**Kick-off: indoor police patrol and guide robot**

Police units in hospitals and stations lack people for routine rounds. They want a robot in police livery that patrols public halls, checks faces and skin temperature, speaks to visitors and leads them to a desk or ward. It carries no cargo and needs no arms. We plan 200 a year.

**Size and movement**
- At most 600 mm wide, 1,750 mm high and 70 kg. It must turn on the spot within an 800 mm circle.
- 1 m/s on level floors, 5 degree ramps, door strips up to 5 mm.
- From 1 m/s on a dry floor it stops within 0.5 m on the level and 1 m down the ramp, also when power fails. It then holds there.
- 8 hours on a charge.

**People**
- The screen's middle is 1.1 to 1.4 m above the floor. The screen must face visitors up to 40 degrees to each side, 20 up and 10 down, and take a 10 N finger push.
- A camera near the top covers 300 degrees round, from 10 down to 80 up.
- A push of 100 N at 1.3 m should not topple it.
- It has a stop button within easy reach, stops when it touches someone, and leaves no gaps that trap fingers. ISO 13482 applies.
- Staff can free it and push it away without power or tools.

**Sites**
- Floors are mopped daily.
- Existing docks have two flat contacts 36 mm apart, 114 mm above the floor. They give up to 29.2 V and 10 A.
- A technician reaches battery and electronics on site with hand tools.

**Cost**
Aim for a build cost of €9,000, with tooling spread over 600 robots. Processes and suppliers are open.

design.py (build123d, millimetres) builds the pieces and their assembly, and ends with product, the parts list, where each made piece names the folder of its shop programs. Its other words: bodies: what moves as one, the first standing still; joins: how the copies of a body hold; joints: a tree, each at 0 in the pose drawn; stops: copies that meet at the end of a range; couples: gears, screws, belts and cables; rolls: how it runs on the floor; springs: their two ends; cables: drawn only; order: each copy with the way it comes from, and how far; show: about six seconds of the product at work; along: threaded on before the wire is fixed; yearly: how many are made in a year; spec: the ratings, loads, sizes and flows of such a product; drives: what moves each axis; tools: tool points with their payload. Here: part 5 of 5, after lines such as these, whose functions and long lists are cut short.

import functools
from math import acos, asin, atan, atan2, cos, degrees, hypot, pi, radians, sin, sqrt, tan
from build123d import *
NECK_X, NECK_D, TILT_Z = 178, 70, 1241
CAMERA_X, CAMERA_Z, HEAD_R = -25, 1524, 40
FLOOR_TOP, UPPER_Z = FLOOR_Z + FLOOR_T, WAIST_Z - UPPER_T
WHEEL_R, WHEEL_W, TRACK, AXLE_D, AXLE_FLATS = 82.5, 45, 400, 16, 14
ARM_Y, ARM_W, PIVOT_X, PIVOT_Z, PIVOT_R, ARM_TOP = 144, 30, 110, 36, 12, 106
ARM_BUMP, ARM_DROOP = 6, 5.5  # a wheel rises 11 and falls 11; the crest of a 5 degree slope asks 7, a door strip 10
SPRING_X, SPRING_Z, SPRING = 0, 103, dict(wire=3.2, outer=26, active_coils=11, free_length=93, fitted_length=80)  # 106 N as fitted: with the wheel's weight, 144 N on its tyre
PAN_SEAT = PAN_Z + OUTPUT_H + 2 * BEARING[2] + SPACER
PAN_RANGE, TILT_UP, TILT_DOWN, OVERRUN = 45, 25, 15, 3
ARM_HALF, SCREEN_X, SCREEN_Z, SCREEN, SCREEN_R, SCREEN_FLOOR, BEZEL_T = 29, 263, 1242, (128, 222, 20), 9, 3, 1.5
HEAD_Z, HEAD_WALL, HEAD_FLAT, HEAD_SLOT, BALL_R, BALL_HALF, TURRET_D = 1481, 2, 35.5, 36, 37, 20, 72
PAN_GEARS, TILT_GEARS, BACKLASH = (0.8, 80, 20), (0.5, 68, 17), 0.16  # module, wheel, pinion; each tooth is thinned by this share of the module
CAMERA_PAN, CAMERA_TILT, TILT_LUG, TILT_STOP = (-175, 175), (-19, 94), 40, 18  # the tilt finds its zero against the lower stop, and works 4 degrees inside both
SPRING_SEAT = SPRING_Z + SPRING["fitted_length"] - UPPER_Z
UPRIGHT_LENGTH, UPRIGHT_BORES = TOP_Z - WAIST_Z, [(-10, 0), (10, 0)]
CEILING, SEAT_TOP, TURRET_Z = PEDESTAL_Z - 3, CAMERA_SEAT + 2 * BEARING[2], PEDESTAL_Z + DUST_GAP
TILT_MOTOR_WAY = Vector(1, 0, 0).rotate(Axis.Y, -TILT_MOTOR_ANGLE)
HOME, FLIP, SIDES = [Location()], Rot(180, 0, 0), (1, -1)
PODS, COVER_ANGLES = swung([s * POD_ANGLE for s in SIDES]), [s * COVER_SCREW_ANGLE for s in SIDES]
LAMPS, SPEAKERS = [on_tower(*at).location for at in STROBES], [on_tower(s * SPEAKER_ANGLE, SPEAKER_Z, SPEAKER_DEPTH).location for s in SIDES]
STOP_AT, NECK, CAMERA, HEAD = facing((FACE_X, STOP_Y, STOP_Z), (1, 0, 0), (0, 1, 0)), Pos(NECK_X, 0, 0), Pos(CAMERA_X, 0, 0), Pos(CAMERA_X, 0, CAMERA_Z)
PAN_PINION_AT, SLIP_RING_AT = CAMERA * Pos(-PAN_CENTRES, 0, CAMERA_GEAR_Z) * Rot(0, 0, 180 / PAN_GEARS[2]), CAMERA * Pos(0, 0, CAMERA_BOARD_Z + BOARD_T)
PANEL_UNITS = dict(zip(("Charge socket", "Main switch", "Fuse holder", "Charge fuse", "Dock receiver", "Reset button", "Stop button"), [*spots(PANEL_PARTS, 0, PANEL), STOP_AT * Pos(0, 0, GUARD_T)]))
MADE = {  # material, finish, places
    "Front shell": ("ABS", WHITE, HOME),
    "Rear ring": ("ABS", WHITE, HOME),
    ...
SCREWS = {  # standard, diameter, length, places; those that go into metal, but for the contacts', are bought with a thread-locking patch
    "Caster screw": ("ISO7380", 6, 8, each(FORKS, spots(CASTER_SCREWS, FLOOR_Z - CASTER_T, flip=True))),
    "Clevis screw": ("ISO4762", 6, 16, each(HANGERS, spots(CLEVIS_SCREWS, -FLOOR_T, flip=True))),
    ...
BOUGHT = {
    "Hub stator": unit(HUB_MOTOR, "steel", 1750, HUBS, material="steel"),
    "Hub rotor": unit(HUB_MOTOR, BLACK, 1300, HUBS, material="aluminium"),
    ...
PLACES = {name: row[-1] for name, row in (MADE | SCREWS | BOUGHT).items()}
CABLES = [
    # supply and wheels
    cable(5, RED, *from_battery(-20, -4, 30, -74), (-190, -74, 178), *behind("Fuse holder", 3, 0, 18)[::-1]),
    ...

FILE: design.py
# ---------------------------------------------------------------- the product
def copies(name, *numbers):
    return [f"{name}-{k}" for k in numbers or range(1, len(PLACES[name]) + 1)]


def every(*names):
    return [copy for name in names for copy in copies(name)]


def run(name, first, last):
    return copies(name, *range(first, last + 1))


def place_of(copy):
    name, number = copy.rsplit("-", 1)
    return PLACES[name][int(number) - 1]


def where(name, test):
    return [copy for copy in copies(name) if test(place_of(copy).position)]


def xyz(v):
    return [round(c, 4) + 0.0 for c in v]


UP, DOWN, AHEAD, ASTERN, LEFT, RIGHT = [0, 0, 1], [0, 0, -1], [1, 0, 0], [-1, 0, 0], [0, 1, 0], [0, -1, 0]
fore, aft = (lambda p: p.X > 0), (lambda p: p.X < 0)


def put(what, way=None, travel=60, **more):
    what = every(what) if isinstance(what, str) and what in PLACES else [what] if isinstance(what, str) else what
    return {"put": what, **({"from": way, "travel": travel} if way else {}), **more}


def along(what, travel=40, sense=1):
    """Each copy comes in along its own Z."""
    ways = {}
    for copy in every(what) if isinstance(what, str) else what:
        ways.setdefault(tuple(xyz(Plane(place_of(copy)).z_dir * sense)), []).append(copy)
    return [put(some, list(way), travel) for way, some in ways.items()]


def group(name, *steps):
    return {"group": name, "steps": list(steps)}


def bearing(k):
    return [f"Outer ring-{k}", f"Inner ring-{k}"]


def joined(some, host, how):
    return [[copy, host, how] for copy in some]


def paired(a, b, how):
    return [[x, y, how] for x, y in zip(a, b)]


def wheel_steps(k, side):
    out, back = [0, side, 0], [0, -side, 0]
    return [
        group(f"wheel unit {k}", put(copies("Wheel arm", k)), put(copies("Pivot bush", 2 * k - 1), out, 20), put(copies("Pivot bush", 2 * k), back, 20),
              group(f"clevis {k}", put(copies("Clevis", k)), put(run("Clevis dowel", 2 * k - 1, 2 * k), UP, 15)), put(f"@clevis {k}", UP), put(copies("Pivot pin", k), out), put(copies("Pivot clip", k), AHEAD, 15),
              put([f"Hub stator-{k}", f"Hub rotor-{k}", f"Tyre-{k}"], out), put(copies("Axle cap", k), DOWN), put(run("Axle screw", 2 * k - 1, 2 * k), DOWN)),
        put(f"@wheel unit {k}", path=[[0, 0, -7], [0, side * 150, 0]]), put(run("Clevis screw", 4 * k - 3, 4 * k), UP, 20)]


def depth_camera_steps(k):
    return [*along(copies("Depth camera", k), 20), *along(run("Depth camera screw", 2 * k - 1, 2 * k), 8)]


def strobe_steps(numbers):
    ends = [2 * k - j for k in numbers for j in (1, 0)]
    lamps = [put([f"Strobe body-{k}", f"Strobe reflector-{k}", f"Strobe lens-{k}"], xyz(Plane(LAMPS[k - 1]).z_dir), 20) for k in numbers]
    return [*lamps, *along(copies("Strobe screw", *ends), 20), *along(copies("Strobe nut", *ends), 10)]


def inward(what, travel=30):
    """Bonded to the inside of a round shell."""
    return [put([copy], xyz(-Vector(place_of(copy).position.X, place_of(copy).position.Y).normalized()), travel) for copy in what]


CHASSIS_STEPS = [
    put("Floor plate"), put("Grommet", UP, 20), put("Droop pad", UP, 10), put("Bump buffer", DOWN, 20), put(copies("Lead coupler", 1), DOWN, 10), put("Floor light", DOWN, 20), put("Bumper stay", DOWN), put("Stay screw", UP, 20),
    *wheel_steps(1, 1), *wheel_steps(2, -1), put("Wheel spring", UP),
    group("tray", put("Battery tray"), put(run("Clinch nut", 12, 13), AHEAD, 10)), put("@tray", UP), put("Tray screw", UP, 10), put("Battery clamp", UP), put("Clamp screw", UP, 20),
    group("lidar", put("Lidar plate"), put("Lidar", UP), put("Lidar screw", DOWN, 20)),
    group("bridge", put("Lidar bridge"), put(run("Clinch nut", 1, 3), DOWN, 10)), put("@bridge", UP), put("Bridge screw", UP), put("Lidar standoff", UP), put("@lidar", UP), put("Lidar plate screw", UP),
    *[step for k in (1, 2) for step in (group(f"pod camera {k}", put(copies("Pod bracket", k)), *depth_camera_steps(k)), put(f"@pod camera {k}", UP))], put("Pod bracket screw", UP, 10)]

FRAME_STEPS = [
    group("frame", put("Upper plate"), put("Riser grommet", UP, 20), put(every("Post", "Spring post"), DOWN), put(every("Post head screw", "Spring post screw"), UP),
          put(every("Servo driver", "Contactor", "Brake resistor", "Precharge resistor", "Charge diode"), DOWN), put(every("Driver screw", "Contactor screw", "Resistor screw", "Diode screw"), DOWN),
          put(every("Safety relay", "Amplifier", "Regulator"), UP), put(every("Relay screw") + run("Unit screw", 13, 20), UP), put("Deck standoff", UP), put(every("Deck front", "Deck rear"), UP),
          put(run("Upright", 1, 2), UP), put(run("Upright foot screw", 1, 4), DOWN), put(run("Slot nut", 17, 22), UP, UPRIGHT_LENGTH), put("Seam comb", ASTERN), put("Comb screw", ASTERN, 20),
          put(run("Upright", 3, 4), UP), put(run("Upright foot screw", 5, 8), DOWN), put(run("Slot nut", 1, 16), UP, UPRIGHT_LENGTH),
          group("shelf 1", put(copies("Shelf", 1)), put("Computer", UP), put(run("Unit screw", 1, 4), UP)),
          group("shelf 2", put(copies("Shelf", 2)), put(run("Board standoff", 1, 6), UP), put("Power board", UP), put(run("Board screw", 1, 6), UP)),
          group("shelf 3", put(copies("Shelf", 3)), put(every("Router", "Network switch"), UP), put(run("Unit screw", 5, 12), UP)),
          group("shelf 4", put(copies("Shelf", 4)), put(run("Clinch nut", 4, 11), DOWN, 10), put("Fan", UP), put("Fan screw", UP), put(run("Board standoff", 7, 12), UP), put("Motion board", UP), put(run("Board screw", 7, 12), UP)),
          *[put(f"@shelf {k}", ASTERN, 200) for k in range(1, 5)], *along("Shelf screw", 20)),
    put("@frame", UP, 120), put("Post foot screw", DOWN), *[put([f"Caster fork-{k}", f"Caster wheel-{k}"], DOWN) for k in range(1, 5)], put("Caster screw", DOWN, 20),
    put("Top plate", UP), put("Upright head screw", UP), put("Pedestal standoff", UP),
    put("Rear lug", ASTERN, 40), put(run("Floor lug screw", 5, 6), DOWN, 20), put("Top lug screw", UP, 20)]

BATTERY_STEPS = [
    put("Battery", ASTERN, 400), group("bar", put("Battery bar"), put("Battery pad", AHEAD, 10)), put("@bar", ASTERN, 100), put("Bar screw", ASTERN, 20),
    group("contacts", put("Contact block"), put("Charging contact", ASTERN), put("Contact clip", UP, 15), put("Ring terminal", AHEAD), put("Contact washer", AHEAD), *along("Contact screw", 20)),
    group("panel", put("Service panel"), put("@contacts", ASTERN), *along("Block screw", 20), put(every(*list(PANEL_UNITS)[:-1], "Brake release"), ASTERN), put(run("Ring nut", 1, 6) + every("Release nut"), AHEAD)),
    put("@panel", ASTERN), put("Panel screw", ASTERN, 20),
    group("base rear", put("Base rear"), put(copies("Lap strip", 1), RIGHT, 30), put(copies("Lap strip", 2), LEFT, 30), *along(run("Sonar", 4, 5), 20)),
    put("@base rear", ASTERN, 280), *along("Rear shell screw", 20),
    put("Hatch", ASTERN), *along("Hatch screw", 20)]

# Bosses and lugs are bonded while they are screwed to fixtures that carry the frame's hole pattern and seat each shell by its trimmed edges.
SHELL_STEPS = [
    group("tower front", put("Tower front"), put("Front boss", ASTERN), put("Seam insert", ASTERN, 15), *strobe_steps((1, 2, 3, 4)),
          *along("Speaker ring", 20, -1), *along("Speaker", 20, -1), *along("Speaker screw", 15), put("Stop guard", AHEAD), put("Stop button", AHEAD), put(copies("Ring nut", 7), ASTERN)),
    group("tower rear", put("Tower rear"), put("Rear boss", AHEAD), *along("Hatch lug", 20, -1), *along("Hatch insert", 15), *strobe_steps((5, 6))),
    put("@tower front", AHEAD, 250), put("@tower rear", ASTERN, 250), put("Seam screw", ASTERN, 70), put("Deck screw", UP),
    group("mast", put("Mast foot"), put("Mast", UP), put("Mast head", UP), put("Liner", ASTERN), put("Cap liner", ASTERN, 150), put("Liner screw", ASTERN, 20),
          group("chest camera", put("Chest bracket"), *depth_camera_steps(3)), put("@chest camera", AHEAD), put("Chest bracket screw", AHEAD, 8), put("Microphone array", AHEAD, 20), put("Microphone screw", AHEAD, 20),
          put("Neck socket", UP, 200), put("Socket screw", DOWN, 20)),
    put("@mast", AHEAD, 200), put("Mast screw", UP, 700),
    group("base front", put("Base front"), *inward(every("Shell lug")), put("Slot plate", ASTERN), *along(run("Sonar", 2, 3), 20),
          *[step for k in (1, 2) for step in (group(f"pod {k}", put(copies("Pod", k)), *along(copies("Pod window", k), 30, -1)), put(f"@pod {k}", xyz(Plane(PODS[k - 1]).x_dir)))],
          put("Bumper carrier", AHEAD), *along("Carrier screw", 10), put("Tape switch", AHEAD), put("Bumper", AHEAD)),
    put("@base front", AHEAD, 260), put(run("Floor lug screw", 1, 4), DOWN, 20),
    group("front shell", put("Front shell"), *inward(where("Ring lug", fore)), *along(run("Shell boss", 1, 2), 20, -1), put(copies("Sonar", 1), AHEAD, 20), *along("Chest window", 8, -1)),
    group("rear ring", put("Rear ring"), *inward(where("Ring lug", aft))),
    put("@front shell", AHEAD, 260), put("@rear ring", ASTERN, 260), put(every("Front shell screw", "Rear ring screw"), UP, 30), put("Edging", UP, 1100),
    group("chest cap", put("Chest cap"), *along(run("Shell boss", 3, 4), 20, -1), put("Neck collar", UP)), put("@chest cap", UP, 250), *along("Cover screw", 20)]

# The neck's leads are laid with the mast, before the shells go on, and stand out of the socket's top; the pan joint is plugged to them in the hand.
# From there the tilt actuator's lead and the screen's are threaded upward, small plug first, through each piece as it is fitted; both ends of the drum stay open until then.
NECK_STEPS = [
    group("pan joint", put("Neck ring"), put(bearing(1), UP), put("Outer spacer", UP), put("Inner spacer", UP), put(bearing(2), UP), put("Bearing retainer", UP), put("Retainer screw", UP),
          put(["Actuator case-1", "Actuator output-1"], DOWN), put(run("Actuator screw", 1, 6), DOWN), put(copies("Lead coupler", 2), DOWN, 10)),
    put("@pan joint", UP), put("Ring screw", UP), group("sleeve", put("Neck sleeve"), put("Stop pin", DOWN)), put("@sleeve", UP), put("Sleeve screw", UP, 130),
    put("Drum", UP), put("Drum screw", UP, 90), put("Blanking plug", UP, 10),
    group("plug", put("Drum plug"), put("Plug ring", DOWN, 10)), put("@plug", UP, 15), put(bearing(3), LEFT), put("Tilt hub", LEFT),
    put(["Actuator case-2", "Actuator output-2"], RIGHT), put(run("Actuator screw", 7, 12), RIGHT),
    put("Hub screw", LEFT, 70), put("Shutter", AHEAD, turn={"at": [NECK_X, 0, TILT_Z], "axis": RIGHT, "angle": TILT_UP}), put("Arm tongue", AHEAD), put("Screen arm", AHEAD), put("Arm screw", AHEAD, 90),
    group("drum end", put("Drum end"), put(bearing(4), RIGHT)), put("@drum end", LEFT), put("Drum end screw", LEFT),
    *[step for k, out, back in ((1, LEFT, RIGHT), (2, RIGHT, LEFT)) for step in (group(f"cap {k}", put(copies("Drum cap", k)), put(copies("Cap ring", k), back, 10)), put(f"@cap {k}", out, 15))],
    put("Screen housing", AHEAD), put("Screen screw", AHEAD), put("Thermal sensor", UP), put("Thermal screw", UP), put("Side button", RIGHT, 15), put("Terminal board", AHEAD), put("Terminal screw", AHEAD),
    group("glass", put("Bezel"), put("Display gasket", ASTERN), put("Display", ASTERN)), put("@glass", AHEAD), put("Display screw", ASTERN, 20)]

CAMERA_STEPS = [
    group("camera", put("Pedestal"), group("camera bearings", put("Camera bearing housing"), put(bearing(5), UP), put(bearing(6), UP)), put("@camera bearings", DOWN), put("Housing screw", DOWN),
          put("Camera spindle", UP), put("Pan gear", DOWN), put("Gear screw", DOWN), put(["Pan stepper-1", "Pan shaft-1"], DOWN), put("Stepper screw", DOWN), put("Pan pinion", DOWN),
          group("slip ring", put("Camera board"), put(["Slip ring stator-1", "Slip ring rotor-1"], UP), put("Slip ring screw", DOWN)), put("@slip ring", DOWN, 90), put("Camera board screw", DOWN),
          put("Camera yoke", UP), put("Turret screw", UP, 12), put("Rotor arm", UP, 8), put("Rotor arm screw", UP, 12),
          group("tilt motor", put(["Tilt stepper-1", "Tilt shaft-1"]), put("Tilt pinion", LEFT)), put("@tilt motor", RIGHT, 15), *along("Tilt motor screw", 20),
          group("ball", put("Camera ball"), *along("Ball insert", 10), put("Lens block", ASTERN), put("Lens screw", RIGHT, 15), put("Tilt gear", LEFT), put("Tilt gear screw", LEFT, 15)), put("@ball", path=[xyz(TILT_MOTOR_WAY * -1.5), [6, 0, -2.2], [80, 0, 0]]),
          *[put([f"Small outer ring-{k}", f"Small inner ring-{k}"], way, 10) for k, way in ((1, LEFT), (2, RIGHT))], *along("Ball screw", 15), put("Camera cover", UP, 90), *along("Dome screw", 15)),
    put("@camera", UP), put("Pedestal screw", UP)]

WHEELS = [(k, name, side) for k, name, side in zip((1, 2), ("left", "right"), SIDES)]
WHEEL_SPEED = round(degrees(1000 / WHEEL_R))


def hinge(name, on, at, axis, **more):
    return {"name": name, "type": "hinge", "on": on, "moves": name, "at": xyz(at), "axis": axis, **more}


def drive(joint, fixed, moving, rated, peak, speed, brake=True):
    return {"joint": joint, "by": [fixed, moving], "rated": rated, "peak": peak, "speed": speed, "brake": brake}


product = {
    "name": "Indoor police patrol and guide robot",
    "yearly": 200,
    "pieces": {**{name: {"folder": name.lower().replace(" ", "_"), "material": material, "finish": finish} for name, (material, finish, _) in MADE.items()},
               **{name: words for name, (words, _) in BOUGHT.items()},
               **{name: {"bought": f"{kind} {'M' * (kind != 'TAPPING')}{d}x{length}"} for name, (kind, d, length, _) in SCREWS.items()}},
    "bodies": {
        "frame": ["Floor plate-1"],
        **{f"{name} arm": [f"Wheel arm-{k}", f"Axle cap-{k}", f"Hub stator-{k}", *run("Pivot bush", 2 * k - 1, 2 * k), *run("Axle screw", 2 * k - 1, 2 * k)] for k, name, _ in WHEELS},
        **{f"{name} wheel": [f"Hub rotor-{k}", f"Tyre-{k}"] for k, name, _ in WHEELS},
        **{f"caster wheel {k}": [f"Caster wheel-{k}"] for k in range(1, 5)},
        "neck pan": [*every("Neck sleeve", "Sleeve screw", "Stop pin", "Inner spacer", "Drum", "Drum screw", "Drum plug", "Blanking plug", "Drum end", "Drum end screw", "Drum cap", "Cap ring", "Plug ring"),
                     "Actuator output-1", "Actuator case-2", *run("Actuator screw", 7, 12), *run("Inner ring", 1, 2), *run("Outer ring", 3, 4)],
        "neck tilt": [*every("Tilt hub", "Hub screw", "Arm tongue", "Shutter", "Screen arm", "Arm screw", "Screen housing", "Screen screw", "Bezel", "Display gasket", "Display", "Display screw", "Terminal board", "Terminal screw", "Thermal sensor", "Thermal screw", "Side button"),
                      "Actuator output-2", *run("Inner ring", 3, 4)],
        "camera pan": [*every("Camera spindle", "Pan gear", "Gear screw", "Camera yoke", "Turret screw", "Rotor arm", "Rotor arm screw", "Slip ring rotor", "Tilt stepper", "Tilt motor screw", "Small outer ring",
                              "Camera cover", "Dome screw"), *run("Inner ring", 5, 6)],
        "camera tilt": every("Camera ball", "Ball insert", "Ball screw", "Small inner ring", "Lens block", "Lens screw", "Tilt gear", "Tilt gear screw"),
        "pan pinion": every("Pan pinion", "Pan shaft"),
        "tilt pinion": every("Tilt pinion", "Tilt shaft")},
    "joins": [
        # Structural adhesive; ABS to ABS is solvent cement.
        *joined(every("Shell lug", "Slot plate", "Pod", "Bumper") + run("Sonar", 2, 3), "Base front-1", "glue"), *joined(every("Lap strip") + run("Sonar", 4, 5), "Base rear-1", "glue"),
        *joined(where("Ring lug", fore) + run("Shell boss", 1, 2) + ["Sonar-1", "Chest window-1"], "Front shell-1", "glue"), *joined(where("Ring lug", aft), "Rear ring-1", "glue"),
        *joined(every("Front boss", "Speaker ring"), "Tower front-1", "glue"), *joined(every("Rear boss", "Hatch lug"), "Tower rear-1", "glue"), *joined(every("Neck collar") + run("Shell boss", 3, 4), "Chest cap-1", "glue"),
        *paired(every("Pod window"), every("Pod"), "glue"), ["Side button-1", "Screen housing-1", "glue"], ["Shutter-1", "Screen arm-1", "glue"],
        # These stick by their own backing
        *joined(every("Tape switch"), "Bumper carrier-1", "glue"), *joined(every("Floor light", "Droop pad"), "Floor plate-1", "glue"),
        *joined(every("Battery pad"), "Battery bar-1", "glue"), *joined(every("Display", "Bezel"), "Display gasket-1", "glue"),
        *paired(every("Lead coupler"), ["Floor plate-1", "Actuator case-1"], "glue"),
        # Retaining compound.
        *joined(every("Small outer ring"), "Camera yoke-1", "glue"), ["Pan pinion-1", "Pan shaft-1", "glue"], ["Tilt pinion-1", "Tilt shaft-1", "glue"],
        # The knurled inserts are melted in, and the nuts clinched
        *paired(every("Seam insert", "Hatch insert"), every("Front boss", "Hatch lug"), "press"), *joined(every("Ball insert"), "Camera ball-1", "press"),
        *joined(run("Clinch nut", 1, 3), "Lidar bridge-1", "press"), *joined(run("Clinch nut", 4, 11), "Shelf-4", "press"), *joined(run("Clinch nut", 12, 13), "Battery tray-1", "press"),
        # Pushed in by hand, these hold by the squeeze of their rubber or ribs
        *joined(every("Cap ring", "Plug ring", "Blanking plug"), "Drum-1", "press"),
        *paired(every("Cap ring", "Plug ring"), every("Drum cap", "Drum plug"), "press"),
        *paired(every("Pivot bush"), copies("Wheel arm", 1, 1, 2, 2), "press"), ["Stop pin-1", "Neck sleeve-1", "press"], ["Outer ring-3", "Drum-1", "press"], ["Outer ring-4", "Drum end-1", "press"],
        *paired(every("Clevis dowel"), copies("Clevis", 1, 1, 2, 2), "press"), *joined(every("Charging contact"), "Contact block-1", "press"),
        *paired(every("Pivot clip", "Contact clip"), every("Pivot pin", "Charging contact"), "snap"), *[["Edging-1", half, "snap"] for half in every("Deck front", "Deck rear")], *joined(every("Mast foot", "Mast head"), "Mast-1", "weld")],
    # The ranges of the neck and of the camera's pan are the controller's; the neck's stop pin and drum window lie 3 degrees beyond them.
    "joints": [
        *[hinge(f"{name} arm", "frame", (PIVOT_X, side * ARM_Y, PIVOT_Z), LEFT, range=[-ARM_DROOP, ARM_BUMP]) for _, name, side in WHEELS],
        *[hinge(f"{name} wheel", f"{name} arm", (0, side * TRACK / 2, WHEEL_R), LEFT) for _, name, side in WHEELS],
        *[hinge(f"caster wheel {k}", "frame", place.position, LEFT) for k, place in enumerate(PLACES["Caster wheel"], 1)],
        hinge("neck pan", "frame", (NECK_X, 0, PAN_SEAT), UP, range=[-PAN_RANGE, PAN_RANGE]),
        hinge("neck tilt", "neck pan", (NECK_X, 0, TILT_Z), RIGHT, range=[-TILT_DOWN, TILT_UP]),
        hinge("camera pan", "frame", (CAMERA_X, 0, SEAT_TOP), UP, range=list(CAMERA_PAN)),
        hinge("camera tilt", "camera pan", HEAD.position, RIGHT, range=list(CAMERA_TILT)),
        hinge("pan pinion", "frame", PAN_PINION_AT.position, UP),
        hinge("tilt pinion", "camera pan", place_of("Tilt pinion-1").position, RIGHT)],
    "stops": [*[{"joint": f"{name} arm", "at": at, "between": [f"Wheel arm-{k}", f"{stop}-{k}"]} for k, name, _ in WHEELS for at, stop in ((ARM_BUMP, "Bump buffer"), (-ARM_DROOP, "Droop pad"))],
              *[{"joint": "camera tilt", "at": at, "between": ["Camera ball-1", "Camera yoke-1"]} for at in CAMERA_TILT]],
    "springs": [{"copy": f"Wheel spring-{k}", "from": [f"{name} arm", [SPRING_X, side * ARM_Y, SPRING_Z]], "to": ["frame", [SPRING_X, side * ARM_Y, UPPER_Z + SPRING_SEAT]]} for k, name, side in WHEELS],
    "couples": [{"follows": "pan pinion", "drive": "camera pan", "ratio": -PAN_GEARS[1] / PAN_GEARS[2], "between": ["Pan pinion-1", "Pan gear-1"]},
                {"follows": "tilt pinion", "drive": "camera tilt", "ratio": -TILT_GEARS[1] / TILT_GEARS[2], "between": ["Tilt pinion-1", "Tilt gear-1"]}],
    # Pack, 20 to 29.2 V, 30 A: through the 30 A fuse and two contactors in series to the servo driver (2 x 15 A peak), whose chopper has the brake resistor.
    # The 10 ohm resistor across the second contactor charges the driver with 3 A at most; the motion board then closes it. A lead to each hub motor holds its phases, Hall sensors, encoder and brake.
    # Pack, 10 A: through the main switch to the power board's fuses; they feed the regulator (5 A), the converters (2 A), and by a path of the safety relay the wheel brakes and the neck actuators (2 x 1.5 A peak, soft start).
    # Regulated 24 V, 5 A, whatever the pack's charge: computer (2 A), motion board with lamps and fans (2 A), amplifier (0.7 A), and the safety relay with both contactors' coils and the board's two relays (0.3 A).
    # The safety relay's two channels each run through a contact of the stop button, one of the brakes' release, and one that the motion board holds while its watchdog is served.
    # A press, a turned release, a broken lead or a hung controller drops its three paths: one for each contactor's coil, one for wheel brakes and neck.
    # Only the reset button starts it again, and only if the mirror contacts show both contactors open.
    # The bumper has a stop of its own, which needs no reset. A press or a broken lead opens the driver's forward limit: it stops both wheels and will only back away, until the tape is free.
    # The motion board is told too, and drops the safety relay if the wheels still run forward after 0.3 s.
    # A quarter turn of the release on the service panel frees both wheels for pushing, without power or tools.
    # 12 V, 3 A converter: router, network switch, which feeds the face terminal by its network cable, and camera board, which drives both steppers and feeds the lens block through the slip ring.
    # 5 V, 3 A converter: lidar. Motion board: switches strobes, floor lights and fans; reads the bumper, five sonars, the dock receiver and the charger; has servo driver, actuators and the pack's gauge on CAN.
    # Computer: motion board by RS-232; lidar, depth cameras and microphones by USB; terminal and lens block through the network switch.
    # Charging, 29.2 V, 10 A at the dock and 7 A at the socket: each through its ideal diode, which keeps them dead, and the 15 A fuse to the pack. It backs onto the dock at 0.05 m/s, by the receiver and the two rear sonars.
    "cables": CABLES,
    "rolls": {"along": AHEAD, "wheels": [*[[f"{name} wheel", f"Tyre-{k}"] for k, name, _ in WHEELS], *[[f"caster wheel {k}", f"Caster wheel-{k}"] for k in range(1, 5)]]},
    "drives": [*[drive(f"{name} wheel", f"Hub stator-{k}", f"Hub rotor-{k}", 5, 12, WHEEL_SPEED) for k, name, _ in WHEELS],
               # The actuators' motors give 0.1 N m, so 3 N m after 36:1 at 85%; the controller holds the pan to 2.
               drive("neck pan", "Actuator case-1", "Actuator output-1", 2, 6, 60), drive("neck tilt", "Actuator case-2", "Actuator output-2", 3, 6, 45),
               drive("camera pan", "Pan stepper-1", "Pan shaft-1", 0.1, 0.12, 60, False), drive("camera tilt", "Tilt stepper-1", "Tilt shaft-1", 0.08, 0.1, 50, False)],
    "tools": [{"on": "Screen housing-1", "at": [SCREEN_X + SCREEN[2], 0, SCREEN_Z], "payload_kg": 1}],
    "order": [*CHASSIS_STEPS, *FRAME_STEPS, *SHELL_STEPS, *NECK_STEPS, *CAMERA_STEPS, *BATTERY_STEPS],
    "show": [{"light": True, "move": {"roll": 500, "camera pan": 120}, "seconds": 1.8},
             {"move": {"roll": 800, "camera pan": -100, "camera tilt": 50}, "seconds": 1.6},
             {"move": {"camera pan": -35, "camera tilt": -10, "neck pan": -40, "neck tilt": 22}, "seconds": 1.2},
             {"move": {"neck pan": 0, "neck tilt": 0}, "seconds": 0.8},  # the screen faces ahead and level before the wheels start
             {"move": {"roll": 1100, "camera pan": 30, "camera tilt": 0}, "seconds": 1.4}],
    "spec": {"size": [None, None, CAMERA_Z + BALL_R], "grams": 60000, "volts": 24, "run_hours": 8},
}
